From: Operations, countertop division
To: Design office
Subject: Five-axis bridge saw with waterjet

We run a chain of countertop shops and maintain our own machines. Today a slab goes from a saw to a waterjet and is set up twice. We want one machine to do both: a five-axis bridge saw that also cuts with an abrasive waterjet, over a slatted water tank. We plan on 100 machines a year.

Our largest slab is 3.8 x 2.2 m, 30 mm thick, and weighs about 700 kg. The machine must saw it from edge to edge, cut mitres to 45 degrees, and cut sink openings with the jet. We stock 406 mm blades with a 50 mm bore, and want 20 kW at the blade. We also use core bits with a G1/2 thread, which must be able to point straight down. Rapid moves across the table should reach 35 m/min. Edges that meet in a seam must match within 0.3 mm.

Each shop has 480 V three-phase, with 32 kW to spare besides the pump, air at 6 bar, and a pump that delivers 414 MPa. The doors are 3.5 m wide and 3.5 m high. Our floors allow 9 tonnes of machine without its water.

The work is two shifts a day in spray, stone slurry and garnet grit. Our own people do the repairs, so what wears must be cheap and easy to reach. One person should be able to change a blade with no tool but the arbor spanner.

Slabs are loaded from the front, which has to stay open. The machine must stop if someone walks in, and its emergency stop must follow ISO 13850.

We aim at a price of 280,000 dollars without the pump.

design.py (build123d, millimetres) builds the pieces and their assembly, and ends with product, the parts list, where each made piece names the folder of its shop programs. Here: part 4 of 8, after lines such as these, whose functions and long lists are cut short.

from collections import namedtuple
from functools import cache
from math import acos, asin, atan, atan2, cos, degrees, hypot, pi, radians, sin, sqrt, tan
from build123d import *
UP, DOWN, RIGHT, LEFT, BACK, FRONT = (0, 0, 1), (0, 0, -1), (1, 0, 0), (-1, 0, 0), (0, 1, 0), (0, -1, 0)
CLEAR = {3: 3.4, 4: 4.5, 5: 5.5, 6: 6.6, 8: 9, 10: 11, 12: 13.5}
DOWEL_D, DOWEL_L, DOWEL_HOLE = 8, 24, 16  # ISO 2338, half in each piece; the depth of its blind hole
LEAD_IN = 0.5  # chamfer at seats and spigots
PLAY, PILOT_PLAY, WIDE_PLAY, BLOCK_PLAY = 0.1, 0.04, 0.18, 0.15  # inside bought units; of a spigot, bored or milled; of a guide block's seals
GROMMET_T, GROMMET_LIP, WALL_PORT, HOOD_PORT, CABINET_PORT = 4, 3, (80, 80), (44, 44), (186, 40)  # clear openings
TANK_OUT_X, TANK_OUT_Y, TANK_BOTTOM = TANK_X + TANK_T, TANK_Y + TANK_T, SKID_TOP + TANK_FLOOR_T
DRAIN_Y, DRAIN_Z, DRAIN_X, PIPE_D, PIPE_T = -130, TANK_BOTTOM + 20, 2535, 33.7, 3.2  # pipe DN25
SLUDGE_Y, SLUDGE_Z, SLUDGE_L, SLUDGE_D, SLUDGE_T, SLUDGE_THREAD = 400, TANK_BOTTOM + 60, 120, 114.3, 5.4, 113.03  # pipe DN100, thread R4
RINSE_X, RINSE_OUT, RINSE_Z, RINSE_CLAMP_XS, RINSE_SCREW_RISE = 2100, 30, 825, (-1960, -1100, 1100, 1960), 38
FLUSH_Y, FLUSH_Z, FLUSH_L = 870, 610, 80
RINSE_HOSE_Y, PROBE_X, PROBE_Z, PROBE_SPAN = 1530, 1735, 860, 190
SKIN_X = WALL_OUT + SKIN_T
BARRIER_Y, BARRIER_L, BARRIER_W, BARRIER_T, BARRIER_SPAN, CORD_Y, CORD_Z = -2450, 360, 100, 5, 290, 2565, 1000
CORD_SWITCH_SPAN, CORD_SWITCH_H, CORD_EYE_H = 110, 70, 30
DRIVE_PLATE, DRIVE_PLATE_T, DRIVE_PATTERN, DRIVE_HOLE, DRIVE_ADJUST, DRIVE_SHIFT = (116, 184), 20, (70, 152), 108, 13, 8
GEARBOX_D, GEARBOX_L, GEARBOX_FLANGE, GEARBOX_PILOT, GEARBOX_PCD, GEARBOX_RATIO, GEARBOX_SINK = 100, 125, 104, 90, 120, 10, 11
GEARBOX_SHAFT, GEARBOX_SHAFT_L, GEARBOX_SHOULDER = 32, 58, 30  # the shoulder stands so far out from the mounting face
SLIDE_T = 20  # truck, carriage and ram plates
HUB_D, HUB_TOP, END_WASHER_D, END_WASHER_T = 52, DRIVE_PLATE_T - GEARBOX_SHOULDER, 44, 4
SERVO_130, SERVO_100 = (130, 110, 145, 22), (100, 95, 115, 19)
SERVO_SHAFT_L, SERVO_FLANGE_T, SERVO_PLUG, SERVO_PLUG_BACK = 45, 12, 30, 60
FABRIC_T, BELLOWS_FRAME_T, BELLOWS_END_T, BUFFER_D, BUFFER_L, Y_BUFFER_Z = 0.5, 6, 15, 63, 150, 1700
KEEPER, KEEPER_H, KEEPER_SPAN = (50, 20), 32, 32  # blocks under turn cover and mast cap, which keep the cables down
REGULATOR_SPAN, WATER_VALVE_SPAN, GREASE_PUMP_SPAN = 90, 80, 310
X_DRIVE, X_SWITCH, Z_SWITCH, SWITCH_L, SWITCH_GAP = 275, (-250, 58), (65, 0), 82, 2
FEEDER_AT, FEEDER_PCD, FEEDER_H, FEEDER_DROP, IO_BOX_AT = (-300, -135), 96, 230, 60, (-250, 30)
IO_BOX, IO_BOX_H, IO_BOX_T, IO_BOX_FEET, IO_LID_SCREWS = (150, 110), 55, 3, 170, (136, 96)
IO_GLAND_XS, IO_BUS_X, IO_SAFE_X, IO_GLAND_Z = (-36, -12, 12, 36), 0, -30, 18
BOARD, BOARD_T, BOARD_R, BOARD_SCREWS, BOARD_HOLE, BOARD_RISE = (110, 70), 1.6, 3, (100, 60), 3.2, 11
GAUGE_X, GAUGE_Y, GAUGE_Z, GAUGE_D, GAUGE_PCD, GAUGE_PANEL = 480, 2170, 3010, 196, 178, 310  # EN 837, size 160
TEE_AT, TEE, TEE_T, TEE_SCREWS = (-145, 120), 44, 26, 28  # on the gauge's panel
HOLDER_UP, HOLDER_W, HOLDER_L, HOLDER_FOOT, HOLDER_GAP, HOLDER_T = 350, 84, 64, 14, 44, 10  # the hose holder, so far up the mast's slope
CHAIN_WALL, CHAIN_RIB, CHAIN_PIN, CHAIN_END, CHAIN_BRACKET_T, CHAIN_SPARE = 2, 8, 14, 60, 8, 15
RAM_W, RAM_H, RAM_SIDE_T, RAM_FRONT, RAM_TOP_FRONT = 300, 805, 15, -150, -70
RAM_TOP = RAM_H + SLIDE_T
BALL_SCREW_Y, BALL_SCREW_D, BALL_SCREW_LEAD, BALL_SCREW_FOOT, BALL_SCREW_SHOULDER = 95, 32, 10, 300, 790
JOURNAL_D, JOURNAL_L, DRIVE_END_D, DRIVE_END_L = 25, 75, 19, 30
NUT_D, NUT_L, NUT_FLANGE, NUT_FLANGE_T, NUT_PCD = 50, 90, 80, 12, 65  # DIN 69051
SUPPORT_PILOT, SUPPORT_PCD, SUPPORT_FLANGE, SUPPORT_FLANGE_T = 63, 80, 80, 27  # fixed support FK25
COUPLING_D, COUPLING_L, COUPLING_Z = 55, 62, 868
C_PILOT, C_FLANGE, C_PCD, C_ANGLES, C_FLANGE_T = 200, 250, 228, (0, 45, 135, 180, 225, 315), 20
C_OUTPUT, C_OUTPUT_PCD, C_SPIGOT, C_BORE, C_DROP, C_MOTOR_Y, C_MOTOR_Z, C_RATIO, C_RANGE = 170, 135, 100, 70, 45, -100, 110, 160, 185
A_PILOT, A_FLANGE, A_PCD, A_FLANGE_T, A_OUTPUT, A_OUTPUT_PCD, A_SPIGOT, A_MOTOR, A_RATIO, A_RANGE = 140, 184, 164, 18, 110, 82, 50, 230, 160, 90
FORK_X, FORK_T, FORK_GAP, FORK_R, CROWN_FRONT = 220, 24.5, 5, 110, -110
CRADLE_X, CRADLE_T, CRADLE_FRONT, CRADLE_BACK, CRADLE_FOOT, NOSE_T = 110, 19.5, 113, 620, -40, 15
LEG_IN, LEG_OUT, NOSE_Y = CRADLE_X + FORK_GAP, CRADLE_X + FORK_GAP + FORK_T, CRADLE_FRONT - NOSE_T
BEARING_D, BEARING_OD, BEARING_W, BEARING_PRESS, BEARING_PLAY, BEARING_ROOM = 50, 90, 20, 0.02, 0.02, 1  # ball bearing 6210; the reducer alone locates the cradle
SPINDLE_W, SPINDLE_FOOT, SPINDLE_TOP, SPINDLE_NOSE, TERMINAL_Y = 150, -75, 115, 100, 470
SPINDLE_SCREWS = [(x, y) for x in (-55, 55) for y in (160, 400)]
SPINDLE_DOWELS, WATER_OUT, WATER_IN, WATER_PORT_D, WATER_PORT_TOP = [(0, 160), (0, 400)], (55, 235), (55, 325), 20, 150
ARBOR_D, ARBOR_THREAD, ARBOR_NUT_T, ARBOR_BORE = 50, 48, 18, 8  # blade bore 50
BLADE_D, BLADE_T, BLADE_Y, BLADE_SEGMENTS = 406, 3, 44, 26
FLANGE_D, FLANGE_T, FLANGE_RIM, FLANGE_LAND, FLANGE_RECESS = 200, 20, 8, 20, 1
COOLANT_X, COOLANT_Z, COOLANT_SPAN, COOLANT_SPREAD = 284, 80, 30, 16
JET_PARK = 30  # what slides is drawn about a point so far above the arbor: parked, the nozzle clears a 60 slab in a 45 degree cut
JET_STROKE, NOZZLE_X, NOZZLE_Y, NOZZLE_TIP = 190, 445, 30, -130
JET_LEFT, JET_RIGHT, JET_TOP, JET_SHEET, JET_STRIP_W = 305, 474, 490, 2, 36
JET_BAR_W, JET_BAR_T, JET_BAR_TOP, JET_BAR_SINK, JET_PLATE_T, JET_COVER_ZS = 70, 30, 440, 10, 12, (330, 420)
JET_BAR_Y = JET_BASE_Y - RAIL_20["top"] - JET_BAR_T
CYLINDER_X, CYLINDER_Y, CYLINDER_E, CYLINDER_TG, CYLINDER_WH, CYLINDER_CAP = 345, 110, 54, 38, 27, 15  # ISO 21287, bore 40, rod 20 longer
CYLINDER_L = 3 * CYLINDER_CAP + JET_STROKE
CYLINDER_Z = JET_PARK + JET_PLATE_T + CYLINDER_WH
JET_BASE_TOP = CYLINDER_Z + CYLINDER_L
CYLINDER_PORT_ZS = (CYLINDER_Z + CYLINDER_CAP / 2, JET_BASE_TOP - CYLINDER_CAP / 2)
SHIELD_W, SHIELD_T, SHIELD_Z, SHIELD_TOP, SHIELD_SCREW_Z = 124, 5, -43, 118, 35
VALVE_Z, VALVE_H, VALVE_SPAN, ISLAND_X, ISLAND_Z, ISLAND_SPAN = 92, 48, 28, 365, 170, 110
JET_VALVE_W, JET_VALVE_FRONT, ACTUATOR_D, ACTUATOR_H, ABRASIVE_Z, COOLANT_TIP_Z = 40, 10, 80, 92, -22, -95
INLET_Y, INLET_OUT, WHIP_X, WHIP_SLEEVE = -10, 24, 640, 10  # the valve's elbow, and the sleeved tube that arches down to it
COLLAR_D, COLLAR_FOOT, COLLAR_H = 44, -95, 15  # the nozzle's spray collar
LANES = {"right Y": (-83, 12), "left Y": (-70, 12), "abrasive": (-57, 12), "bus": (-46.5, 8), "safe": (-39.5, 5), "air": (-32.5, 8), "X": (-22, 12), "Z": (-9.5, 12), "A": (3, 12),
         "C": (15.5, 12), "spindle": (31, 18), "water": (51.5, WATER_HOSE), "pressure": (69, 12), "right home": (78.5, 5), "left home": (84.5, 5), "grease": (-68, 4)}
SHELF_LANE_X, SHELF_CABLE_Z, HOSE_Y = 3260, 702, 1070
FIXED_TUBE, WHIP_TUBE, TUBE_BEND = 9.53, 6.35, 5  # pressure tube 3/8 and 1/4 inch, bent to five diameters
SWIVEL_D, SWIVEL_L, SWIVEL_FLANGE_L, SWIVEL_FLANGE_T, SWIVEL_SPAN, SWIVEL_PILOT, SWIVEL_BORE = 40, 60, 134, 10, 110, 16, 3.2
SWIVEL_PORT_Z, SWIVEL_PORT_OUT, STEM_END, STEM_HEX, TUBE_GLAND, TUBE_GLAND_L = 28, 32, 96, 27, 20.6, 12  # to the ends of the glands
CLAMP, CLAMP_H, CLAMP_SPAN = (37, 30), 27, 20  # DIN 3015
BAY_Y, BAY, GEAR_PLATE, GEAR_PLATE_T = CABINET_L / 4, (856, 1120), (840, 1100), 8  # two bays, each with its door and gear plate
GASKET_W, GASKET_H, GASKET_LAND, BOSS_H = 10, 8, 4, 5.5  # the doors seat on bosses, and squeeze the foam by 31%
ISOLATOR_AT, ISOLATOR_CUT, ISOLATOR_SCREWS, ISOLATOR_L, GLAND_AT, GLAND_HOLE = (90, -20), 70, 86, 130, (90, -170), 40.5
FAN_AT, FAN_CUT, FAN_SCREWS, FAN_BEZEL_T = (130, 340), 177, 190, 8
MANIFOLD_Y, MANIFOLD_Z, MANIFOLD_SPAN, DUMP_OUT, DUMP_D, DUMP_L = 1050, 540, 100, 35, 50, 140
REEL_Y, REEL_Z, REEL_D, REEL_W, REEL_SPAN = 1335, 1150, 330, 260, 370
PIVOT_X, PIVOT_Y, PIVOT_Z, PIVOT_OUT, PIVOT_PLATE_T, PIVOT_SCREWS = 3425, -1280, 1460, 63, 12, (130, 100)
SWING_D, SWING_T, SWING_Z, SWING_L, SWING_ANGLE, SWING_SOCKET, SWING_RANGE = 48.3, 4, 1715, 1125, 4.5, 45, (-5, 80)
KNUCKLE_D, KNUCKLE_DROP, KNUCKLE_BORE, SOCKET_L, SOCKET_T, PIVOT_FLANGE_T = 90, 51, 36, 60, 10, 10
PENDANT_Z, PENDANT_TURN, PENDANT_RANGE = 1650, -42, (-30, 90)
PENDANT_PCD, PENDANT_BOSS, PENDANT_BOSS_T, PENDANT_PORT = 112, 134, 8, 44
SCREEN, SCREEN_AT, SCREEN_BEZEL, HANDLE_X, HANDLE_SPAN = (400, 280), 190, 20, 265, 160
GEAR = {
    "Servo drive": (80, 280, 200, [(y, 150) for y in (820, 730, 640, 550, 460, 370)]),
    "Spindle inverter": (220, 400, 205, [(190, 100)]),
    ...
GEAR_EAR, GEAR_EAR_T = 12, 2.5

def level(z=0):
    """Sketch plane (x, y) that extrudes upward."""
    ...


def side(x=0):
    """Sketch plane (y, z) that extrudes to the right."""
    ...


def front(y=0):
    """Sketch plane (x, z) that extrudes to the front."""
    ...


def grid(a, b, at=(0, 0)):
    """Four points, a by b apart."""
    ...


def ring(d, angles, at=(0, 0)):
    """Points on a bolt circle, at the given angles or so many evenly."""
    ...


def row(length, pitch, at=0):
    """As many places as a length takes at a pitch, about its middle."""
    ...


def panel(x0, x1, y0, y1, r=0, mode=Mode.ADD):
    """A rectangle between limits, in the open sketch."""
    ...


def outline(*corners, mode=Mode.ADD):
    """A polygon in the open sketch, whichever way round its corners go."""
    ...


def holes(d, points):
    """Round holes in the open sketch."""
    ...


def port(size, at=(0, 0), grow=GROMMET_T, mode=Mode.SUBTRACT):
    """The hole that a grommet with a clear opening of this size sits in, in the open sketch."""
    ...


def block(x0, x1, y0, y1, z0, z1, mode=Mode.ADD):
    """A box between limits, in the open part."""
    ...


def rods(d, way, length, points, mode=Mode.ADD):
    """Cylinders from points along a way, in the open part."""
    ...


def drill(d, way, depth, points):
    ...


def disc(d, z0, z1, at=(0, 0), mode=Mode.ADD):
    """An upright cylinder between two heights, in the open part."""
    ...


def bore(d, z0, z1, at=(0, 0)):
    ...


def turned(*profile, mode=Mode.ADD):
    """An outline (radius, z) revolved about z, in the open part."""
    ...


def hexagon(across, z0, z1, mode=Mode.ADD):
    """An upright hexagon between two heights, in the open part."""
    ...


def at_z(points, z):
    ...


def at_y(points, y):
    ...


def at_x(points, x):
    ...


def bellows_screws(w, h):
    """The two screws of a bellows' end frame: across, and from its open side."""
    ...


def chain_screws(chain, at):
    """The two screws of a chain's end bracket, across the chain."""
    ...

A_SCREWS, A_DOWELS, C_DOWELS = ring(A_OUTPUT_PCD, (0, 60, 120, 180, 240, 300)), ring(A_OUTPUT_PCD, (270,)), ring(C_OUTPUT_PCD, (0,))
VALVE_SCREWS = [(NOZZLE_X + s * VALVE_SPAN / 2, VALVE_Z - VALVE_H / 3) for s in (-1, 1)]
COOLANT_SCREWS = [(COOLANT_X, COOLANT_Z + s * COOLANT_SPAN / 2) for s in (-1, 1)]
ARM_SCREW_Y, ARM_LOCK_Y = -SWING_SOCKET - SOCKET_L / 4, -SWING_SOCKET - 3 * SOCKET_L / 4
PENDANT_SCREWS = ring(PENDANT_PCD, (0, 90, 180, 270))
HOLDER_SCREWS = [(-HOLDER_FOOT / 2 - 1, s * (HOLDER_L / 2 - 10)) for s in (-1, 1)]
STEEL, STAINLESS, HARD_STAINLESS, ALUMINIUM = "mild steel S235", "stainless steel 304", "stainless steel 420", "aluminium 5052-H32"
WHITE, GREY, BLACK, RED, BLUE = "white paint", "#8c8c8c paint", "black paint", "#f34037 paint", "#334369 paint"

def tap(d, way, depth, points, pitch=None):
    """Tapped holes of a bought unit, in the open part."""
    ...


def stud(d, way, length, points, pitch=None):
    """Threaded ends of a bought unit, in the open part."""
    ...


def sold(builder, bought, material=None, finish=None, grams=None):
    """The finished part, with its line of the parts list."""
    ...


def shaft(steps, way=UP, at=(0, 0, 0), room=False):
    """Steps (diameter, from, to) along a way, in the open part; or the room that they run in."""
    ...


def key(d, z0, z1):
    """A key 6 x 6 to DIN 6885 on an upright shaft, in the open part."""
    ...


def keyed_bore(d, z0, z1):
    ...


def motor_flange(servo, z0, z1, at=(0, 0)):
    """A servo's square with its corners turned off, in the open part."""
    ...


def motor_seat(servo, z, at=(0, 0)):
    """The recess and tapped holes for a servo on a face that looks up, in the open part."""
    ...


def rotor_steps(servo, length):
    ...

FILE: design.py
def make_servo(servo, length, name, grams):
    """Its origin is the flange's face; the shaft points down, and the plug along x."""
    size, pilot, pcd, _ = servo
    with BuildPart() as case:
        motor_flange(servo, 0, length)
        chamfer(case.faces().sort_by(Axis.Z)[-1].edges(), 4)
        drill(24, UP, length, at_z(ring(pcd, 4), SERVO_FLANGE_T))
        drill(CLEAR[8], UP, SERVO_FLANGE_T, at_z(ring(pcd, 4), 0))
        disc(pilot - PILOT_PLAY, -4, 0)
        block(0, size / 2 + 6, -20, 20, length - SERVO_PLUG_BACK - 20, length - SERVO_PLUG_BACK + 20)
        rods(26, RIGHT, SERVO_PLUG, [(size / 2, 0, length - SERVO_PLUG_BACK)])  # keyed M23 plug: power, brake and encoder
        shaft(rotor_steps(servo, length), room=True)
    return sold(case, name, ALUMINIUM, BLACK, grams)


def make_rotor(servo, length, name):
    with BuildPart() as rotor:
        shaft(rotor_steps(servo, length))
        key(servo[3], 2 - SERVO_SHAFT_L, -10)
    return sold(rotor, name, STEEL, "steel", 1800)


SLIDE_SERVO = "AC servo motor 130 with 24 V brake of 20 Nm, 2 kW, 9.5 Nm, 2000 rpm, 400 V, absolute encoder"
HEAD_SERVO = "AC servo motor 100 with 24 V brake of 5 Nm, 1.2 kW, 4.8 Nm, 2400 rpm, 400 V, absolute encoder"
GEARBOX = f"low-backlash planetary gearbox {GEARBOX_D}, {GEARBOX_RATIO}:1, 260 Nm, shaft {GEARBOX_SHAFT} x {GEARBOX_SHAFT_L} in taper roller bearings, 9 kN radial"
GEARBOX_TOP, SUN_FOOT, SHAFT_END = DRIVE_PLATE_T + GEARBOX_L, 2, HUB_TOP - GEARBOX_SHAFT_L
GEARBOX_OUTPUT = [(GEARBOX_SHAFT, SHAFT_END, HUB_TOP), (45, HUB_TOP, SUN_FOOT), (70, SUN_FOOT, 14)]


def input_steps(servo, start, face):
    """A reducer's input shaft, up to the hub under the motor's face."""
    return [(18, start, face - SERVO_SHAFT_L - 3), (servo[3] + 20, face - SERVO_SHAFT_L - 3, face - 6)]


def hub_screw(servo, face):
    """The top of the set screw that takes the play out of a motor's key."""
    return -servo[3] / 2 - 10, 0, face - 26


def input_room(servo, start, face, at=(0, 0), way=LEFT):
    """The room of an input shaft, and the hole for its set screw, in the open part."""
    shaft(input_steps(servo, start, face), at=(*at, 0), room=True)
    bore(servo[3] + 25, face - 34, face, at)
    drill(12, way, 70, [(*at, hub_screw(servo, face)[2])])


def make_input(servo, start, face, name, gear=None):
    with BuildPart() as pinion:
        shaft(input_steps(servo, start, face) + ([(gear, start, start + 20)] if gear else []))
        keyed_bore(servo[3], face - SERVO_SHAFT_L - 1, face)
        tap(8, RIGHT, 11, [hub_screw(servo, face)])
    return sold(pinion, name, STEEL, "steel", 450)


def make_gearbox():
    half = GEARBOX_FLANGE / 2
    with BuildPart() as case:
        disc(GEARBOX_PILOT - PILOT_PLAY, HUB_TOP + 2, DRIVE_PLATE_T)
        block(-half, half, -half, half, DRIVE_PLATE_T, DRIVE_PLATE_T + 14)
        disc(GEARBOX_D, DRIVE_PLATE_T, GEARBOX_TOP)
        motor_flange(SERVO_130, GEARBOX_TOP - 16, GEARBOX_TOP)
        bore(GEARBOX_D - 16, 38, GEARBOX_TOP - 46)
        shaft(GEARBOX_OUTPUT, room=True)
        input_room(SERVO_130, SUN_FOOT, GEARBOX_TOP)
        motor_seat(SERVO_130, GEARBOX_TOP)
        tap(8, UP, 14, at_z(ring(GEARBOX_PCD, 4), DRIVE_PLATE_T))
    return sold(case, GEARBOX, STEEL, "dark grey paint", 6000)


def make_gearbox_output():
    with BuildPart() as output:
        shaft(GEARBOX_OUTPUT)
        bore(19, SUN_FOOT - 0.5, 40)
        block(0, GEARBOX_SHAFT / 2 + 3, -4.98, 4.98, SHAFT_END + 4, HUB_TOP - 4)  # key 10 x 8
        tap(12, UP, 28, [(0, 0, SHAFT_END)])  # centre hole, DIN 332
    return sold(output, GEARBOX, STEEL, "steel", 1000)


C_REDUCER = f"hollow cycloidal reducer with input stage and moment bearing, {C_RATIO}:1, 500 Nm"
C_STEPS = [(C_SPIGOT - PILOT_PLAY, -C_DROP - 8, -C_DROP), (C_OUTPUT, -C_DROP, 50), (C_OUTPUT + 10, -10, 10), (C_BORE + 20, 50, 70)]


def make_c_reducer():
    at = (0, C_MOTOR_Y)
    with BuildPart() as case:
        disc(C_PILOT - WIDE_PLAY, -SLIDE_T - 5, 70)
        disc(C_FLANGE, 0, C_FLANGE_T)
        motor_flange(SERVO_100, C_FLANGE_T, C_MOTOR_Z, at)
        shaft(C_STEPS, room=True)
        input_room(SERVO_100, 30, C_MOTOR_Z, at, FRONT)
        bore(34, 28, 52, at)
        motor_seat(SERVO_100, C_MOTOR_Z, at)
        drill(CLEAR[10], UP, C_FLANGE_T, at_z(ring(C_PCD, C_ANGLES), 0))
    return sold(case, C_REDUCER, "ductile iron", "dark grey paint", 12000)


def make_c_output():
    with BuildPart() as output:
        shaft(C_STEPS)
        bore(C_BORE, -2 * C_DROP, C_MOTOR_Z)
        tap(10, UP, 20, at_z(ring(C_OUTPUT_PCD, 8), -C_DROP))
        drill(DOWEL_D, UP, DOWEL_HOLE, at_z(C_DOWELS, -C_DROP))
    return sold(output, C_REDUCER, STEEL, "steel", 11000)


def make_c_input():
    return make_input(SERVO_100, 30, C_MOTOR_Z, C_REDUCER, gear=2 * (-C_MOTOR_Y - C_OUTPUT / 2 - 1))


A_REDUCER = f"cycloidal reducer with input stage and moment bearing, {A_RATIO}:1, 600 Nm"
A_FACE, A_INPUT_FOOT = -FORK_T - FORK_GAP, 20
A_STEPS = [(A_SPIGOT - PILOT_PLAY, A_FACE - 8, A_FACE), (A_OUTPUT, A_FACE, 90), (A_OUTPUT + 10, 0, 20)]


def make_a_reducer():
    with BuildPart() as case:
        disc(A_PILOT - WIDE_PLAY, -FORK_T, 110)
        disc(A_FLANGE, 0, A_FLANGE_T)
        disc(SERVO_100[0] - 4, 110, A_MOTOR)
        motor_flange(SERVO_100, A_MOTOR - 20, A_MOTOR)
        shaft(A_STEPS, room=True)
        input_room(SERVO_100, A_INPUT_FOOT, A_MOTOR)
        motor_seat(SERVO_100, A_MOTOR)
        drill(CLEAR[8], UP, A_FLANGE_T, at_z(ring(A_PCD, 6), 0))
    return sold(case, A_REDUCER, "ductile iron", "dark grey paint", 10000)


def make_a_output():
    with BuildPart() as output:
        shaft(A_STEPS)
        bore(19, A_INPUT_FOOT - 0.5, A_MOTOR)
        tap(10, UP, 20, at_z(A_SCREWS, A_FACE))
        drill(DOWEL_D, UP, DOWEL_HOLE, at_z(A_DOWELS, A_FACE))
    return sold(output, A_REDUCER, STEEL, "steel", 7000)


BEARING = "stainless ball bearing 6210-2RS, clearance C3"
BEARING_STEPS = [(BEARING_D + 14, 0, BEARING_W), (BEARING_D + 26, 5, BEARING_W - 5)]


def make_inner_ring():
    with BuildPart() as inner:
        shaft(BEARING_STEPS)
        bore(BEARING_D, 0, BEARING_W)
    return sold(inner, BEARING, HARD_STAINLESS, "steel", 250)


def make_outer_ring():
    with BuildPart() as outer:
        disc(BEARING_OD, 0, BEARING_W)
        shaft(BEARING_STEPS, room=True)
    return sold(outer, BEARING, HARD_STAINLESS, "steel", 210)


BALL_SCREW = f"ball screw {BALL_SCREW_D} x {BALL_SCREW_LEAD} with flange nut DIN 69051, ends machined"
SUPPORT = "fixed support FK25, paired angular-contact bearings and lock nut"
JOURNAL_TOP = BALL_SCREW_SHOULDER + JOURNAL_L
SUPPORT_STEPS = [(34, BALL_SCREW_SHOULDER, JOURNAL_TOP), (48, RAM_H, RAM_TOP + 15), (42, JOURNAL_TOP - 12, JOURNAL_TOP)]


def make_ball_screw():
    with BuildPart() as screw:
        shaft([(BALL_SCREW_D, BALL_SCREW_FOOT, BALL_SCREW_SHOULDER), (JOURNAL_D, BALL_SCREW_SHOULDER, JOURNAL_TOP - 12), (DRIVE_END_D, JOURNAL_TOP, JOURNAL_TOP + DRIVE_END_L)])
        stud(JOURNAL_D, DOWN, 12, [(0, 0, JOURNAL_TOP)], 1.5)
        key(DRIVE_END_D, COUPLING_Z + 2, JOURNAL_TOP + DRIVE_END_L - 2)
    return sold(screw, BALL_SCREW, "bearing steel 100Cr6", "steel", 3300)


def make_ball_nut():
    with BuildPart() as nut:
        disc(NUT_D - PILOT_PLAY, NUT_FLANGE_T - NUT_L, 0)
        disc(NUT_FLANGE, 0, NUT_FLANGE_T)
        bore(BALL_SCREW_D + PLAY, -NUT_L, NUT_FLANGE_T)
        drill(CLEAR[8], UP, NUT_FLANGE_T, at_z(ring(NUT_PCD, (45, 90, 135, 225, 270, 315)), 0))
    return sold(nut, BALL_SCREW, "bearing steel 100Cr6", "steel", 1000)


def make_screw_support():
    top = RAM_TOP + SUPPORT_FLANGE_T
    with BuildPart() as support:
        disc(SUPPORT_PILOT - PILOT_PLAY, RAM_H - 10, RAM_TOP)
        block(-SUPPORT_FLANGE / 2, SUPPORT_FLANGE / 2, -SUPPORT_FLANGE / 2, SUPPORT_FLANGE / 2, RAM_TOP, top)
        shaft(SUPPORT_STEPS, room=True)
        drill(CLEAR[8], DOWN, SUPPORT_FLANGE_T, at_z(ring(SUPPORT_PCD, 4), top))
    return sold(support, SUPPORT, STEEL, "blackened steel", 1200)


def make_support_sleeve():
    with BuildPart() as sleeve:
        shaft(SUPPORT_STEPS)
        bore(JOURNAL_D, BALL_SCREW_SHOULDER, JOURNAL_TOP)
        tap(JOURNAL_D, DOWN, 12, [(0, 0, JOURNAL_TOP)], 1.5)
    return sold(sleeve, SUPPORT, "bearing steel 100Cr6", "steel", 500)


COUPLING_SCREWS = [(DRIVE_END_D, COUPLING_Z + 12), (SERVO_130[3], COUPLING_Z + COUPLING_L - 10)]


def make_coupling():
    middle = COUPLING_Z + COUPLING_L / 2
    with BuildPart() as coupling:
        shaft([(COUPLING_D, COUPLING_Z, middle - 6), (COUPLING_D - 6, middle - 6, middle + 6), (COUPLING_D, middle + 6, COUPLING_Z + COUPLING_L)])
        keyed_bore(DRIVE_END_D, COUPLING_Z, middle)
        keyed_bore(SERVO_130[3], middle, COUPLING_Z + COUPLING_L)
        tap(8, FRONT, COUPLING_D / 2 - 8, [(0, -8, z) for _, z in COUPLING_SCREWS])
    return sold(coupling, f"backlash-free jaw coupling {COUPLING_D}, keyed bores {SERVO_130[3]} and {DRIVE_END_D}, 35 Nm", ALUMINIUM, "aluminium", 330)


SPINDLE = "water-jacketed low-profile saw motor 20 kW, 95 Nm, 4000 rpm, 400 V, with thermistor, arbor lock, and hollow left-hand arbor with rotary seal and cock"
BLADE_FRONT, BLADE_BACK = BLADE_Y - BLADE_T / 2, BLADE_Y + BLADE_T / 2
ARBOR_STEPS = [(ARBOR_D + 14, BLADE_BACK + FLANGE_T, CRADLE_BACK - 40), (95, CRADLE_FRONT + 80, CRADLE_BACK - 110)]
TERMINAL_Z = SPINDLE_TOP + 45


def make_spindle():
    """All the blade's water passes its jacket first, and is warmed 1 K by the 1.7 kW of loss."""
    half = SPINDLE_W / 2
    with BuildPart() as case:
        with BuildSketch(front(CRADLE_BACK)):
            panel(-half, half, SPINDLE_FOOT, SPINDLE_TOP, 12)
            with Locations(*[(s * half, z) for s in (-1, 1) for z in (-50, -30, -10)]):
                Rectangle(12, 8, mode=Mode.SUBTRACT)
        extrude(amount=CRADLE_BACK - CRADLE_FRONT)
        rods(SPINDLE_NOSE, FRONT, 40, [(0, CRADLE_FRONT, 0)])
        block(-48, 48, TERMINAL_Y, TERMINAL_Y + 110, SPINDLE_TOP, SPINDLE_TOP + 70)
        shaft(ARBOR_STEPS, BACK, room=True)
        tap(12, DOWN, 24, at_z(SPINDLE_SCREWS, SPINDLE_TOP))
        drill(DOWEL_D, DOWN, DOWEL_HOLE, at_z(SPINDLE_DOWELS, SPINDLE_TOP))
        rods(WATER_PORT_D, UP, WATER_PORT_TOP - SPINDLE_TOP, at_z([WATER_IN, WATER_OUT], SPINDLE_TOP))  # hose tails
        drill(14, DOWN, WATER_PORT_TOP - SPINDLE_TOP + 30, at_z([WATER_IN, WATER_OUT], WATER_PORT_TOP))
        block(WATER_IN[0] - 10, WATER_IN[0] + 10, WATER_OUT[1] - 10, WATER_IN[1] + 10, SPINDLE_TOP - 40, SPINDLE_TOP - 25, Mode.SUBTRACT)
        rods(20, DOWN, 20, [(0, CRADLE_BACK - 30, SPINDLE_FOOT)])  # the cock that lets the jacket's water into the arbor
        block(-6, 6, CRADLE_BACK - 80, CRADLE_BACK - 20, SPINDLE_FOOT - 24, SPINDLE_FOOT - 20)
    return sold(case, SPINDLE, ALUMINIUM, "light grey paint", 62000)


def make_arbor():
    seat = BLADE_FRONT - FLANGE_T + 2
    with BuildPart() as arbor:
        shaft([(ARBOR_D - PILOT_PLAY, seat, BLADE_BACK + FLANGE_T), *ARBOR_STEPS], BACK)
        stud(ARBOR_THREAD, BACK, seat, [(0, 0, 0)], 1.5)  # left-handed, so that the cut tightens the nut; listed with no hand
        tap(20.96, BACK, 25, [(0, 0, 0)], 1.814)  # G1/2 for core bits
        drill(ARBOR_BORE, BACK, CRADLE_BACK, [(0, 0, 0)])  # their centre water
    return sold(arbor, SPINDLE, STEEL, "steel", 23000)


def make_arbor_nut():
    with BuildPart() as nut:
        disc(78, 0, 6)
        hexagon(65, 6, ARBOR_NUT_T)
        tap(ARBOR_THREAD, UP, ARBOR_NUT_T, [(0, 0, 0)], 1.5)
    return sold(nut, f"arbor nut M{ARBOR_THREAD}x1.5 LH, left-hand thread", STAINLESS, "stainless steel", 300)


def make_blade():
    with BuildPart() as blade:
        disc(BLADE_D, -BLADE_T / 2, BLADE_T / 2)
        with BuildSketch():
            Circle(BLADE_D / 2)
            Circle(BLADE_D / 2 - 20, mode=Mode.SUBTRACT)
        extrude(amount=BLADE_T / 2 + 0.4, both=True)  # diamond segments
        with BuildSketch():
            Circle(ARBOR_D / 2)
            with PolarLocations(BLADE_D / 2 - 10, BLADE_SEGMENTS):
                SlotOverall(50, 3, rotation=25)
        extrude(amount=BLADE_T, both=True, mode=Mode.SUBTRACT)
    return sold(blade, f"segmented diamond blade {BLADE_D}, bore {ARBOR_D}", "tool steel O1", "blackened steel", 3400)


CYLINDER = f"compact air cylinder ISO 21287, 40 x {JET_STROKE}, with two reed switches"
PISTON_Z, PISTON_T, ROD_END = CYLINDER_Z + CYLINDER_CAP + JET_STROKE, CYLINDER_CAP, JET_PARK + JET_PLATE_T


def make_cylinder():
    half = CYLINDER_E / 2
    with BuildPart() as barrel:
        with BuildSketch(level(CYLINDER_Z)):
            RectangleRounded(CYLINDER_E, CYLINDER_E, 5)
        extrude(amount=CYLINDER_L)
        bore(40, PISTON_Z - JET_STROKE, PISTON_Z + PISTON_T)
        bore(16 + PLAY, 0, PISTON_Z)
        drill(8.6, FRONT, 6, [(0, half, z) for z in CYLINDER_PORT_ZS])  # G1/8
        tap(6, DOWN, 16, at_z(grid(CYLINDER_TG, CYLINDER_TG), JET_BASE_TOP))
    return sold(barrel, CYLINDER, ALUMINIUM, "aluminium", 950)


def make_piston_rod():
    with BuildPart() as rod:
        shaft([(16, ROD_END, PISTON_Z), (40 - PLAY, PISTON_Z, PISTON_Z + PISTON_T)])
        stud(10, DOWN, 19, [(0, 0, ROD_END)], 1.25)
    return sold(rod, CYLINDER, STAINLESS, "chrome", 480)


SHIELD_Y = JET_BAR_Y - JET_SHEET - SHIELD_T
VALVE_FOOT, VALVE_TOP = VALVE_Z - VALVE_H / 2, VALVE_Z + VALVE_H / 2


def make_jet_valve():
    """Its origin, like that of the next two, is on the jet's axis."""
    face, inlet = JET_VALVE_FRONT - NOZZLE_Y, INLET_Y - NOZZLE_Y
    with BuildPart() as valve:
        block(-JET_VALVE_W / 2, JET_VALVE_W / 2, face, SHIELD_Y - NOZZLE_Y, VALVE_FOOT, VALVE_TOP)
        block(-9, 9, inlet - 9, face, VALVE_Z - 9, VALVE_Z + 9)
        rods(16, RIGHT, INLET_OUT, [(0, inlet, VALVE_Z)])  # elbow and gland for the 1/4 inch pressure tube
        drill(2, RIGHT, INLET_OUT + 1, [(-1, inlet, VALVE_Z)])
        drill(CLEAR[6], BACK, 2 * JET_VALVE_W, [(x - NOZZLE_X, face, z) for x, z in VALVE_SCREWS])
        drill(2, BACK, -inlet, [(0, inlet, VALVE_Z)])
        bore(3, VALVE_FOOT, VALVE_Z + 3)
        tap(20, DOWN, 15, [(0, 0, VALVE_TOP)], 1.5)
        tap(14, UP, 15, [(0, 0, VALVE_FOOT)], 1.5)
    return sold(valve, "waterjet on/off valve, 414 MPa", STAINLESS, "stainless steel", 800)


def make_valve_actuator():
    r, z = ACTUATOR_D / 2, VALVE_TOP
    with BuildPart() as actuator:
        turned((0, z), (18, z), (18, z + 10), (r, z + 14), (r, z + 42), (r - 3, z + 44), (r - 3, z + 72), (r - 8, z + 77), (12, z + 77), (12, z + ACTUATOR_H), (0, z + ACTUATOR_H))
        stud(20, DOWN, 13, [(0, 0, z)], 1.5)
    return sold(actuator, "air actuator for the jet valve, spring closed, 6 bar", ALUMINIUM, BLACK, 900)


def make_cutting_head():
    with BuildPart() as head:
        shaft([(14, 0, VALVE_FOOT), (28, -70, 0), (20, -78, -70), (26, -80, -78)])
        stud(24, UP, COLLAR_H, [(0, 0, COLLAR_FOOT)], 1.5)
        hexagon(22, 40, VALVE_FOOT - 4)
        hexagon(22, 0, 18)
        stud(14, UP, 13, [(0, 0, VALVE_FOOT)], 1.5)
        rods(12, LEFT, 28, [(0, 0, ABRASIVE_Z)])
        drill(5, LEFT, 28, [(0, 0, ABRASIVE_Z)])
        turned((0, NOZZLE_TIP), (1.5, NOZZLE_TIP), (3.57, NOZZLE_TIP + 8), (3.57, -90), (0, -90))
        bore(2, ABRASIVE_Z - 20, VALVE_Z)
        bore(1.02, NOZZLE_TIP, ABRASIVE_Z)
    return sold(head, "abrasive cutting head with nozzle tube, 0.33 orifice and carbide mixing tube 7.14 x 1.02", STAINLESS, "stainless steel", 600)


def make_nozzle_collar():
    with BuildPart() as collar:
        shaft([(COLLAR_D, COLLAR_FOOT + 2, COLLAR_FOOT + 6), (32, COLLAR_FOOT + 2, COLLAR_FOOT + COLLAR_H)])
        tap(24, UP, COLLAR_H - 2, [(0, 0, COLLAR_FOOT + 2)], 1.5)
    return sold(collar, f"nozzle nut M24x1.5 with spray collar {COLLAR_D}", STAINLESS, "stainless steel", 60)


def make_coolant_valve():
    """Its origin is the middle of its seat on the cradle's nose."""
    y, low = BLADE_Y - NOSE_Y, COOLANT_TIP_Z - COOLANT_Z
    with BuildPart() as valve:
        block(-12, 12, -20, 0, -48, 25)
        rods(14, FRONT, -y, [(0, 0, -36)])
        shaft([(22, -86, -24), (14, low, -36)], at=(0, y, 0))
        block(-12, 12, y - COOLANT_SPREAD - 11, y + COOLANT_SPREAD + 11, low - 11, low + 11)
        drill(CLEAR[5], FRONT, 20, [(0, 0, z - COOLANT_Z) for _, z in COOLANT_SCREWS])
        tap(13.16, RIGHT, 12, [(-12, y + s * COOLANT_SPREAD, low) for s in (-1, 1)], 1.337)  # G1/4
    return sold(valve, "blade water cock G1/2 with drop pipe and two outlets G1/4", STAINLESS, "stainless steel", 450)


def make_coolant_hose():
    beads = [p for z in range(0, 65, 13) for p in ((8, z), (12.5, z + 3), (12.5, z + 8))]
    with BuildPart() as hose:
        turned((0, 0), *beads, (8, 65), (11, 68), (4, 86), (0, 86))
        stud(13.16, DOWN, 10, [(0, 0, 0)], 1.337)
        bore(6, -10, 86)
    return sold(hose, "jointed coolant hose with nozzle, G1/4", "acetal (POM)", "#2c5f8a plastic", 30)


def ears(span, width, t, screw):
    """A unit's base along x, with a hole at each end, in the open part."""
    block(-span / 2 - 1.5 * screw, span / 2 + 1.5 * screw, -width / 2, width / 2, 0, t)
    drill(CLEAR[screw], UP, t, [(s * span / 2, 0, 0) for s in (-1, 1)])


def make_valve_island():
    with BuildPart() as island:
        ears(ISLAND_SPAN, 44, 6, 5)
        block(-45, 45, -22, 22, 6, 20)
        for x in (-22, 22):
            block(x - 18, x + 18, -22, 22, 20, 40)
    return sold(island, "valve island, 5/2 valve with pilot checks and throttles, 3/2 valve that vents when dead, two sensor inputs, 24 V 2 W each", ALUMINIUM, "black plastic", 380)


def make_home_switch():
    """Its origin is its sensing face."""
    with BuildPart() as switch:
        stud(12, UP, SWITCH_L, [(0, 0, 0)], 1)
    return sold(switch, "inductive switch M12, 4 mm range, PNP, 24 V", "brass C360", "chrome", 40)


def make_abrasive_feeder():
    h = FEEDER_H
    with BuildPart() as feeder:
        turned((4, -FEEDER_DROP), (8, -FEEDER_DROP), (13, -30), (13, 0), (56, 0), (56, 6), (40, 6), (40, 40), (36, 40), (36, h - 55), (40, h - 55), (40, h - 30), (10, h - 22), (10, h),
               (4, h), (4, h - 34), (33, h - 40), (33, 50), (4, 10))
        drill(CLEAR[6], UP, 6, at_z(ring(FEEDER_PCD, (0, 180)), 0))
    return sold(feeder, "abrasive metering hopper, 0.7 kg/min, 24 V gate", ALUMINIUM, "dark grey plastic", 1400)


IO_BOX_NAME = "sealed junction box 150 x 110, IP66, with glands"


def make_io_box():
    (w, d), t = IO_BOX, IO_BOX_T
    with BuildPart() as box:
        ears(IO_BOX_FEET, 30, t, 5)
        block(-w / 2, w / 2, -d / 2, d / 2, 0, IO_BOX_H)
        block(t - w / 2, w / 2 - t, t - d / 2, d / 2 - t, t, IO_BOX_H, Mode.SUBTRACT)
        rods(12, UP, IO_BOX_H, at_z(grid(*IO_LID_SCREWS), 0))
        rods(7, UP, BOARD_RISE, at_z(grid(*BOARD_SCREWS), 0))
        glands = [(x, t - d / 2, IO_GLAND_Z) for x in IO_GLAND_XS]
        for way, places in ((FRONT, glands), (BACK, [(x, d / 2 - t, IO_GLAND_Z) for x in (IO_BUS_X, IO_SAFE_X)])):
            rods(17, way, 15, places)
            drill(9, way, 15, places)
        tap(4, DOWN, 12, at_z(grid(*IO_LID_SCREWS), IO_BOX_H))
        tap(3, DOWN, 7, at_z(grid(*BOARD_SCREWS), BOARD_RISE))
    return sold(box, IO_BOX_NAME, "PC", "light grey plastic", 230)


def make_io_lid():
    with BuildPart() as lid:
        with BuildSketch():
            Rectangle(*IO_BOX)
            holes(CLEAR[4], grid(*IO_LID_SCREWS))
        extrude(amount=IO_BOX_T)
    return sold(lid, "lid for " + IO_BOX_NAME, "PC", "light grey plastic", 60)


GAUGE = "panel pressure gauge 160, 0 to 550 MPa"


def make_gauge():
    """Its origin is the panel's front; z points to the reader."""
    r = GAUGE_D / 2
    with BuildPart() as gauge:
        turned((0, -16), (r - 20, -16), (r - 20, 0), (r, 0), (r, 5), (r - 16, 5), (r - 19, 16), (r - 28, 16), (r - 28, -4), (0, -4))
        drill(CLEAR[5], UP, 5, at_z(ring(GAUGE_PCD, 3), 0))
    return sold(gauge, GAUGE, STAINLESS, BLACK, 1300)


def make_gauge_dial():
    r = GAUGE_D / 2 - 28
    with BuildPart() as dial:
        disc(2 * r, -4, 4)
        with BuildSketch(level(4)):
            with PolarLocations(r - 10, 12, -45, 270, endpoint=True):
                Rectangle(12, 2)
        extrude(amount=-0.5, mode=Mode.SUBTRACT)
        with BuildSketch(level(4)):
            outline((12, 16), (16, 12), (-42, -42))
            Circle(6)
        extrude(amount=3)
    return sold(dial, GAUGE, ALUMINIUM, WHITE, 100)


def make_pressure_tee():
    """Stands on the gauge's panel; y points up."""
    half, mouths = TEE / 2, (RIGHT, BACK, FRONT)
    with BuildPart() as tee:
        block(-half, half, -half, half, 0, TEE_T)
        for way in mouths:
            rods(14, way, half + 8, [(0, 0, TEE_T / 2)])
        for way in mouths:
            drill(2, way, half + 8, [(0, 0, TEE_T / 2)])
        drill(CLEAR[5], UP, TEE_T, at_z(ring(TEE_SCREWS * sqrt(2), (135, 315)), 0))
    return sold(tee, "tee for 1/4 inch pressure tube, 414 MPa", STAINLESS, "stainless steel", 390)


SWIVEL = "right-angle high-pressure swivel with mounting flange, coned ports for 3/8 inch tube, 414 MPa"
STEM_STEPS = [(6, SWIVEL_PORT_Z + 6, SWIVEL_L - 14), (26, SWIVEL_L - 14, SWIVEL_L - 6), (14, SWIVEL_L - 6, SWIVEL_L + 2)]  # seal land, thrust collar, neck


def make_pressure_swivel():
    """Its origin is the flange's face; the stem points up, and the inlet along y."""
    with BuildPart() as case:
        with BuildSketch():
            SlotOverall(SWIVEL_FLANGE_L, SWIVEL_D + 4)
            holes(CLEAR[8], ring(SWIVEL_SPAN, (0, 180)))
        extrude(amount=SWIVEL_FLANGE_T)
        disc(SWIVEL_D, SWIVEL_FLANGE_T, SWIVEL_L)
        disc(SWIVEL_PILOT - WIDE_PLAY, -4, 0)
        chamfer(case.faces().sort_by(Axis.Z)[0].edges(), LEAD_IN)
        rods(TUBE_GLAND, BACK, SWIVEL_PORT_OUT, [(0, 0, SWIVEL_PORT_Z)])
        shaft(STEM_STEPS, room=True)
        drill(SWIVEL_BORE, BACK, SWIVEL_PORT_OUT, [(0, 0, SWIVEL_PORT_Z)])
        bore(SWIVEL_BORE + 1, SWIVEL_PORT_Z - SWIVEL_BORE, SWIVEL_L)
    return sold(case, SWIVEL, STAINLESS, "stainless steel", 900)


def make_swivel_stem():
    with BuildPart() as stem:
        shaft(STEM_STEPS)
        hexagon(STEM_HEX, SWIVEL_L + 2, STEM_END - TUBE_GLAND_L)
        disc(TUBE_GLAND, STEM_END - TUBE_GLAND_L, STEM_END)
        bore(SWIVEL_BORE, 0, STEM_END)
    return sold(stem, SWIVEL, STAINLESS, "stainless steel", 180)


def make_tube_clamp(tube=WHIP_TUBE):
    """The tube runs along y."""
    with BuildPart() as clamp:
        with BuildSketch():
            RectangleRounded(*CLAMP, 3)
            holes(CLEAR[6], ring(CLAMP_SPAN, (0, 180)))
        extrude(amount=CLAMP_H)
        drill(tube, BACK, CLAMP[1], [(0, -CLAMP[1] / 2, CLAMP_H / 2)])
    return sold(clamp, f"tube clamp DIN 3015 for {tube} tube", ALUMINIUM, "aluminium", 70)


def make_line_clamp():
    return make_tube_clamp(FIXED_TUBE)


def make_hose_holder():
    """Its origin is the mast's right edge."""
    with BuildPart() as holder:
        block(-HOLDER_FOOT - 1, 0, -HOLDER_L / 2, HOLDER_L / 2, 0, HOLDER_GAP)
        with BuildSketch(level(HOLDER_GAP)):
            panel(-HOLDER_W, 0, -HOLDER_L / 2, HOLDER_L / 2, 5)
        extrude(amount=HOLDER_T)
        drill(CLEAR[5], UP, HOLDER_GAP + HOLDER_T, at_z(HOLDER_SCREWS, 0))
    return sold(holder, f"hose and cable holder {HOLDER_W} x {HOLDER_L}", "PP", "#334369 plastic", 80)

def make_cable_keeper():
    with BuildPart() as keeper:
        with BuildSketch():
            RectangleRounded(*KEEPER, 4)
        extrude(amount=-KEEPER_H)
        tap(5, DOWN, 16, at_z(ring(KEEPER_SPAN, (0, 180)), 0))
    return sold(keeper, f"cable hold-down block {KEEPER[0]} x {KEEPER[1]} x {KEEPER_H}, two M5", ALUMINIUM, "aluminium", 80)


def make_air_regulator():
    """Like the next three, it stands on the fitting rail; y points up."""
    with BuildPart() as regulator:
        ears(REGULATOR_SPAN, 40, 5, 6)
        block(-32, 32, -20, 30, 5, 110)
        rods(52, BACK, 80, [(0, 30, 70)])
        rods(48, UP, 50, [(0, 10, 110)])
    return sold(regulator, "air filter regulator G1/2 with pressure switch, 24 V", ALUMINIUM, "aluminium", 900)


def make_water_valve():
    with BuildPart() as valve:
        ears(WATER_VALVE_SPAN, 40, 5, 6)
        block(-30, 30, -20, 20, 5, 50)
        rods(40, BACK, 55, [(0, 20, 28)])
    return sold(valve, "solenoid water valve G1/2, 24 V 8 W", "brass CW617N", "light grey plastic", 700)


def make_flow_switch():
    with BuildPart() as switch:
        add(make_water_valve())
    return sold(switch, "flow switch G1/2, 10 to 40 L/min, 24 V", "brass CW617N", "light grey plastic", 700)


def make_grease_pump():
    with BuildPart() as pump:
        ears(GREASE_PUMP_SPAN, 40, 5, 6)
        with BuildSketch(level(5)):
            panel(-140, 140, -20, 70, 10)
        extrude(amount=80)
    return sold(pump, "central grease pump with distributor, 24 V 30 W", ALUMINIUM, "light grey paint", 3200)


def arch(w, h, outer, inner):
    """A band round three sides of a bellows' section, between two depths, in the open sketch."""
    half = [(w / 2 - inner, h - inner), (w / 2 - inner, 0), (w / 2 - outer, 0), (w / 2 - outer, h - outer)]
    outline(*half, *((-x, z) for x, z in half[::-1]))


def make_bellows(w, h, flank, pleats, length, seat=BELLOWS_FRAME_T):
    """Runs along y, with a cuff at each end, and is open below. Its folds get shallower as it opens."""
    start = seat + 2 * FABRIC_T
    step = (length - 2 * start) / (2 * pleats)
    depth, skin = sqrt(flank ** 2 - step ** 2), FABRIC_T * flank / step
    with BuildPart() as bellows:
        for k in range(2 * pleats + 1):
            with BuildSketch(front(start + k * step)):
                inset = 0 if k % 2 else depth
                arch(w, h, inset, inset + skin)
        loft(ruled=True)
        with BuildSketch(front(start), front(length - seat)):
            arch(w, h, 0, depth + skin + 1)
        extrude(amount=2 * FABRIC_T)
    name = f"pleated bellows {w} x {h} with stiffeners, {pleats} folds {flank} deep, opens to {round(1.7 * pleats * flank, -1):.0f}"
    return sold(bellows, name, "fabric", "black rubber", round(pleats * (w + 2 * h) * flank * 0.002))


def make_bellows_frame(w, h, flank):
    with BuildPart() as frame:
        with BuildSketch(front(BELLOWS_FRAME_T)):
            arch(w, h, 0, flank + 2)
        extrude(amount=BELLOWS_FRAME_T)
        tap(5, BACK, BELLOWS_FRAME_T, at_y(bellows_screws(w, h), 0))
    return sold(frame, f"end frame for bellows {w} x {h}", STEEL, BLACK, round(frame.part.volume * 0.00785))


def chain_name(chain):
    return f"energy chain {chain[0]} x {chain[1]}, radius {chain[3]}, with steel end brackets"


def make_energy_chain(chain, lower, upper, fingers=False):
    """Its origin is the loop's centre; both runs go along x, to their brackets."""
    w, h, pitch, r = chain
    t, inside = CHAIN_WALL, w / 2 - CHAIN_RIB
    runs = [(lower - CHAIN_END, -r), (upper - CHAIN_END, r)]
    path = Wire([Edge.make_line(runs[0], (0, -r)), Edge.make_three_point_arc((0, -r), (-r, 0), (0, r)), Edge.make_line((0, r), runs[1])])
    count = round(path.length / pitch)

    def stations(shares):
        return [Location(path @ u, (0, 0, degrees(atan2((path % u).Y, (path % u).X)))) for u in shares]

    def band(high, mode):
        with BuildSketch(mode=Mode.PRIVATE) as strip:
            Circle(r + high / 2)
            Circle(r - high / 2, mode=Mode.SUBTRACT)
            panel(0, 2 * r, -2 * r, 2 * r, mode=Mode.SUBTRACT)
            for end, z in runs:
                panel(0, end, z - high / 2, z + high / 2)
        add(strip.sketch, mode=mode)

    links, pins = stations((k + 0.5) / count for k in range(count)), stations(k / count for k in range(1, count))
    with BuildPart() as carrier:
        with BuildSketch(front(w / 2), front(-inside)):
            band(h, Mode.ADD)
            with Locations(*pins):
                outline((0, -h / 5), (-h / 8, -h / 2 - 2), (h / 8, -h / 2 - 2), mode=Mode.SUBTRACT)
            holes(CHAIN_PIN, [(end - CHAIN_PIN, z) for end, z in runs])
        extrude(amount=CHAIN_RIB)
        with BuildSketch(front(w / 2), front(-inside - t)):
            band(h - 2 * t, Mode.ADD)
        extrude(amount=CHAIN_RIB - t, mode=Mode.SUBTRACT)
        with BuildSketch(front()):
            with Locations(*links), Locations((0, h / 2 - t), *([] if fingers else [(0, t - h / 2)])):
                Rectangle(pitch / 4, t)
        extrude(amount=inside, both=True)
        if fingers:
            with BuildSketch(front(inside), front(24 - inside)):
                with Locations(*links), Locations((0, t - h / 2)):
                    Rectangle(pitch / 3, t)
            extrude(amount=24)
    return sold(carrier, chain_name(chain), "PA6-GF30", "#3a3a3a plastic", round(path.length * (w + 250) / 450))


def make_chain_bracket(chain):
    """Its origin is the middle of the chain's end."""
    w, h, *_ = chain
    inside = w / 2 - CHAIN_RIB
    with BuildPart() as bracket:
        block(0, CHAIN_END, -inside, inside, -h / 2, CHAIN_BRACKET_T - h / 2)
        with BuildSketch(front(inside), front(3 - inside)):
            outline((-2 * CHAIN_PIN, 11), (0, 11), (12, -h / 2), (0, -h / 2), (0, -11), (-2 * CHAIN_PIN, -11))
        extrude(amount=3)
        for way in (FRONT, BACK):
            rods(CHAIN_PIN, way, CHAIN_WALL + 0.6, [(-CHAIN_PIN, way[1] * inside, 0)])
        tap(6, UP, CHAIN_BRACKET_T, [(CHAIN_END / 2, y, -h / 2) for y in chain_screws(chain, 0)])
    return sold(bracket, chain_name(chain), STEEL, "blackened steel", 4 * w)


def make_light_barrier():
    with BuildPart() as barrier:
        ears(BARRIER_SPAN, 44, 4, 5)
        block(12 - BARRIER_SPAN / 2, BARRIER_SPAN / 2 - 12, -22, 22, 4, 36)
    return sold(barrier, "safety light barrier, type 4, 24 V", ALUMINIUM, "yellow paint", 600)


def make_cord_switch():
    """Stands on a wall post; x points up."""
    with BuildPart() as switch:
        ears(CORD_SWITCH_SPAN, 36, 3, 5)
        block(-40, 40, -18, 18, 3, CORD_SWITCH_H - 15)
        disc(14, 3, CORD_SWITCH_H)
    return sold(switch, "pull-cord stop switch, latching, 2 NC, IP67", ALUMINIUM, "yellow paint", 450)


def make_cord_eye():
    with BuildPart() as eye:
        block(-15, 15, -4, 4, 0, CORD_EYE_H)
        drill(14, BACK, 8, [(0, -4, CORD_EYE_H - 13)])
    return sold(eye, "weld-on eye 30 x 8", STEEL, WHITE, 45)


def make_blade_probe():
    """Stands on the rear rim's back; y points up."""
    with BuildPart() as probe:
        ears(PROBE_SPAN, 28, 5, 5)
        block(-70, 70, -14, 20, 5, 95)
        rods(64, BACK, 16, [(0, 20, 55)])
    return sold(probe, "blade diameter probe, sealed, 24 V", STAINLESS, GREY, 1500)


def make_pipe_clip():
    """Its origin is the pipe's axis."""
    with BuildPart() as clip:
        with BuildSketch(side()):
            Circle(PIPE_D / 2 + 3)
            panel(-RINSE_OUT, -RINSE_OUT + 3, 0, RINSE_SCREW_RISE + 12)
            panel(-RINSE_OUT, 0, 0, 3)
            holes(PIPE_D, [(0, 0)])
        extrude(amount=14, both=True)
        drill(CLEAR[5], BACK, 3, [(0, -RINSE_OUT, RINSE_SCREW_RISE)])
    return sold(clip, "lined pipe clip DN25", STEEL, "black rubber", 90)


def make_drain_nipple():
    length = DRAIN_X - TANK_OUT_X
    with BuildPart() as nipple:
        disc(PIPE_D, 0, length - 18)
        stud(33.25, DOWN, 18, [(0, 0, length)], 2.309)
        bore(PIPE_D - 2 * PIPE_T, 0, length)
    return sold(nipple, f"welding nipple R1 x {length}, EN 10241", STEEL, WHITE, round(2.44 * length))


def make_sludge_nipple():
    """At the floor: the settled grit is hosed or pumped out here."""
    with BuildPart() as nipple:
        disc(SLUDGE_D, 0, SLUDGE_L - 36)
        stud(SLUDGE_THREAD, DOWN, 36, [(0, 0, SLUDGE_L)], 2.309)
        bore(SLUDGE_D - 2 * SLUDGE_T, 0, SLUDGE_L)
    return sold(nipple, f"welding nipple R4 x {SLUDGE_L}, EN 10241", STEEL, WHITE, round(14.5 * SLUDGE_L))


def make_sludge_cap():
    with BuildPart() as cap:
        disc(128, 0, 45)
        hexagon(50, 45, 65)
        tap(SLUDGE_THREAD, UP, 36, [(0, 0, 0)], 2.309)
    return sold(cap, "pipe cap Rp4, EN 10242", "cast iron", "zinc steel", 1800)


def make_hose_tail(material=STEEL, finish=WHITE):
    r, start = PIPE_D / 2, FLUSH_L - 40
    barbs = [p for z in range(start, FLUSH_L, 10) for p in ((6.5, z), (7.5, z + 1))]
    with BuildPart() as tail:
        turned((r - PIPE_T, 0), (r, 0), (r, start - 12), (6.5, start - 4), *barbs, (6.5, FLUSH_L), (5, FLUSH_L), (5, start - 8), (r - PIPE_T, start - 15))
    return sold(tail, f"welding hose tail DN25 for 13 hose, {FLUSH_L} long, {material}", material, finish, 120)


def make_drain_valve():
    with BuildPart() as valve:
        hexagon(41, 0, 84)
        disc(52, 20, 64)
        rods(16, RIGHT, 48, [(0, 0, 42)])
        block(44, 48, -10, 130, 32, 52)
        bore(25, 0, 84)
        tap(33.25, UP, 17, [(0, 0, 0)], 2.309)
    return sold(valve, "ball valve Rp1", "brass CW617N", "brass", 520)


def make_hose_reel():
    r, w = REEL_D / 2, REEL_W
    coils = [p for z in range(40, w - 40, 20) for p in ((r - 28, z), (r - 20, z + 6), (r - 20, z + 14))]
    with BuildPart() as reel:
        ears(REEL_SPAN, 80, 5, 8)
        turned((0, 5), (40, 5), (40, 34), (r, 34), (r, 40), *coils, (r - 28, w - 40), (r, w - 40), (r, w - 34), (60, w - 24), (30, w), (0, w))
    return sold(reel, "spring hose reel with 15 m of wash-down hose", STEEL, "#2a4a94 paint", 14000)


HOSES = ("abrasive", "air", "water", "pressure")


def make_supply_manifold():
    """Stands on the wall; y points up."""
    with BuildPart() as manifold:
        ears(MANIFOLD_SPAN, 60, 6, 8)
        block(-36, 36, -25, 25, 6, 190)
        for hose in HOSES:
            rods(min(LANES[hose][1], 16), BACK, 25, [(HOSE_Y - MANIFOLD_Y, 25, SHELF_LANE_X + LANES[hose][0] - SKIN_X)])
        tap(20, BACK, 18, [(0, -25, DUMP_OUT)], 1.5)
    return sold(manifold, "bulkhead block for abrasive, air, jet water at 414 MPa and mains water, with cocks for blade, tank flush and hose reel", STAINLESS, "stainless steel", 3500)


def make_dump_valve():
    """Hangs under the manifold, and lets the jet's line down to the drain whenever its coil is dead."""
    with BuildPart() as valve:
        hexagon(32, 0, 40)
        disc(DUMP_D, 40, DUMP_L)
        stud(20, DOWN, 15, [(0, 0, 0)], 1.5)
    return sold(valve, "dump valve 414 MPa, opened by its spring, held shut by air through a 24 V 2 W pilot", STAINLESS, "stainless steel", 1300)


def make_grommet(size, sheet):
    with BuildPart() as grommet:
        with BuildSketch(level(sheet / 2), level(-sheet / 2 - GROMMET_LIP)):
            port(size, grow=2 * GROMMET_T, mode=Mode.ADD)
            port(size, grow=0)
        extrude(amount=GROMMET_LIP)
        with BuildSketch():
            port(size, mode=Mode.ADD)
            port(size, grow=0)
        extrude(amount=sheet / 2, both=True)
    return sold(grommet, f"rubber cable grommet with inserts, opening {size[0]} x {size[1]}, for {sheet} sheet", "rubber EPDM", "black rubber")


def make_vent(bought, deep, grams):
    """A louvred bezel on the cabinet's end, with its housing behind it."""
    half = FAN_CUT / 2 - 2
    with BuildPart() as vent:
        with BuildSketch():
            RectangleRounded(FAN_SCREWS + 14, FAN_SCREWS + 14, 5)
            holes(CLEAR[4], grid(FAN_SCREWS, FAN_SCREWS))
            with Locations(*[(0, y) for y in row(2 * half, 16)]):
                Rectangle(2 * half - 20, 8, mode=Mode.SUBTRACT)
        extrude(amount=FAN_BEZEL_T)
        block(-half, half, -half, half, -deep, 0)
        bore(2 * half - 8, -deep, 0)
    return sold(vent, bought, "ABS", "light grey plastic", grams)


def make_isolator():
    half = ISOLATOR_CUT / 2 - 1
    with BuildPart() as isolator:
        with BuildSketch():
            RectangleRounded(ISOLATOR_SCREWS + 14, ISOLATOR_SCREWS + 14, 5)
            holes(CLEAR[4], grid(ISOLATOR_SCREWS, ISOLATOR_SCREWS))
        extrude(amount=FAN_BEZEL_T)
        block(-half, half, -half, half, -ISOLATOR_L, 0)
        disc(60, 0, 18)
        block(-8, 8, -32, 32, 18, 40)
    return sold(isolator, "main isolator switch, 3 poles, 100 A, lockable, IP65", "PC", "red plastic", 600)


def make_gland():
    with BuildPart() as gland:
        hexagon(45, 0, 8.6)
        shaft([(40, 0, 36)])
        hexagon(45, 18, 30)
        stud(40, DOWN, 9, [(0, 0, 0)], 1.5)
        bore(27, -9, 36)
    return sold(gland, "brass cable gland M40 x 1.5, cable 19 to 28 mm, IP68", "brass CW617N", "chrome", 215)


def make_gland_nut():
    with BuildPart() as nut:
        hexagon(46, 0, 5)
        tap(40, UP, 5, [(0, 0, 0)], 1.5)
    return sold(nut, "lock nut M40 x 1.5 for glands", "brass CW617N", "chrome", 19)


def make_gasket():
    """Drawn at its free height."""
    with BuildPart() as gasket:
        with BuildSketch(side()):
            RectangleRounded(*(v + 2 * (GASKET_LAND + GASKET_W) for v in BAY), 10 + GASKET_W)
            RectangleRounded(*(v + 2 * GASKET_LAND for v in BAY), 10, mode=Mode.SUBTRACT)
        extrude(amount=GASKET_H)
    return sold(gasket, f"self-adhesive closed-cell EPDM foam strip {GASKET_W} x {GASKET_H}", "foam", "black rubber", 45)


def make_switchgear(name, bought, grams):
    """Stands on the gear plate; x points up."""
    w, h, deep, _ = GEAR[name]
    with BuildPart() as gear:
        ears(h + 2 * GEAR_EAR, w, GEAR_EAR_T, 5)
        block(-h / 2, h / 2, -w / 2, w / 2, GEAR_EAR_T, deep)
        drill(6, DOWN, 10, [(x, 0, deep) for x in row(h, 30)])  # terminals
    return sold(gear, bought, "PC", "dark grey plastic", grams)


PIVOT, ELBOW = (f"support-arm {kind} for {SWING_D} tube, with friction brake and stops" for kind in ("wall joint", "elbow coupling"))
KNUCKLE_STEPS = [(60, 0, 22), (70, 22, 30)]
SOCKET_SCREW, SOCKET_LOCK = ((0, y, SWING_D / 2 + SOCKET_T) for y in (ARM_SCREW_Y, ARM_LOCK_Y))


def stop_lug(z, start=0, end=0, mode=Mode.ADD):
    """A knuckle's stop, or the track that it has between two angles, in the open part."""
    play = PLAY if mode == Mode.SUBTRACT else 0
    with BuildSketch(front().rotated((0, 0, start - 10)), mode=Mode.PRIVATE) as section:
        panel(25, 36 + play, z - 5 - play, z + 5 + play)
    revolve(section.sketch, Axis.Z, end - start + 20, mode=mode)


def knuckle():
    """A housing whose socket for the arm points to the front, in the open part; its origin is on the arm's axis."""
    r = KNUCKLE_D / 2
    turned((0, -KNUCKLE_DROP), (r, -KNUCKLE_DROP), (r, r - 10), (r - 10, r), (0, r))
    rods(SWING_D + 2 * SOCKET_T, FRONT, SWING_SOCKET + SOCKET_L, [(0, 0, 0)])
    drill(SWING_D, FRONT, SOCKET_L, [(0, -SWING_SOCKET, 0)])
    drill(KNUCKLE_BORE, FRONT, SWING_SOCKET, [(0, 0, 0)])
    tap(8, DOWN, SOCKET_T + 1, [SOCKET_SCREW, SOCKET_LOCK])


def make_pivot_base():
    z = PIVOT_Z - SWING_Z
    with BuildPart() as base:
        disc(KNUCKLE_D, z - 60, -KNUCKLE_DROP - PLAY)
        block(-PIVOT_OUT, 0, -35, 35, z - 60, z + 60)
        block(-PIVOT_OUT, PIVOT_FLANGE_T - PIVOT_OUT, -80, 80, z - 70, z + 70)
        bore(KNUCKLE_BORE + 10, z - 60, 0)
        shaft(KNUCKLE_STEPS, DOWN, (0, 0, -KNUCKLE_DROP), room=True)
        stop_lug(-KNUCKLE_DROP - 10, *(SWING_ANGLE + a for a in SWING_RANGE), Mode.SUBTRACT)
        drill(CLEAR[10], RIGHT, PIVOT_FLANGE_T, at_x(grid(*PIVOT_SCREWS, (0, z)), -PIVOT_OUT))
    return sold(base, PIVOT, "cast iron", WHITE, 6500)


def make_pivot_knuckle():
    with BuildPart() as head:
        knuckle()
        shaft(KNUCKLE_STEPS, DOWN, (0, 0, -KNUCKLE_DROP))
        stop_lug(-KNUCKLE_DROP - 10)
        bore(KNUCKLE_BORE, -2 * KNUCKLE_DROP, KNUCKLE_BORE / 2 + 2)
    return sold(head, PIVOT, "cast iron", BLACK, 3000)


def make_elbow_knuckle():
    turn = PENDANT_TURN - SWING_ANGLE - 180
    with BuildPart() as head:
        knuckle()
        shaft(KNUCKLE_STEPS, UP, (0, 0, -KNUCKLE_DROP), room=True)
        stop_lug(10 - KNUCKLE_DROP, *(turn + a for a in PENDANT_RANGE), Mode.SUBTRACT)
        bore(KNUCKLE_BORE, -KNUCKLE_DROP, KNUCKLE_BORE / 2 + 2)
        tap(20, DOWN, KNUCKLE_D / 2 - KNUCKLE_BORE / 2, [(0, 0, KNUCKLE_D / 2)], 1.5)
    return sold(head, ELBOW, "cast iron", BLACK, 2600)


def make_elbow_flange():
    foot = PENDANT_Z - SWING_Z
    with BuildPart() as flange:
        shaft([(PENDANT_PCD + 18, foot, foot + 8), (70, foot, -KNUCKLE_DROP - PLAY), (60, foot, -KNUCKLE_DROP)])
        shaft(KNUCKLE_STEPS, UP, (0, 0, -KNUCKLE_DROP))
        stop_lug(10 - KNUCKLE_DROP)
        bore(KNUCKLE_BORE, foot, 0)
        drill(CLEAR[5], UP, 8, at_z(PENDANT_SCREWS, foot))
    return sold(flange, ELBOW, "cast iron", BLACK, 1200)


def make_beacon():
    with BuildPart() as beacon:
        turned((0, 0), (20, 0), (20, 50), (35, 60), (35, 170), (28, 180), (0, 180))
        stud(20, DOWN, 15, [(0, 0, 0)], 1.5)
    return sold(beacon, "signal beacon 70, LED 24 V 3 W", "PC", "yellow plastic", 250)


def make_screen():
    """Like the handles and buttons, it stands on the pendant's face."""
    (w, h), rim = SCREEN, SCREEN_BEZEL
    with BuildPart() as screen:
        block(-w / 2, w / 2, -h / 2, h / 2, -50, 0)
        with BuildSketch():
            RectangleRounded(w + 2 * rim, h + 2 * rim, 8)
            holes(CLEAR[4], grid(w + rim, h + rim))
        extrude(amount=6)
        block(10 - w / 2, w / 2 - 10, 10 - h / 2, h / 2 - 10, 5, 6, Mode.SUBTRACT)
    return sold(screen, "panel computer with 19 inch touch screen, 24 V 60 W", ALUMINIUM, "dark grey plastic", 5500)
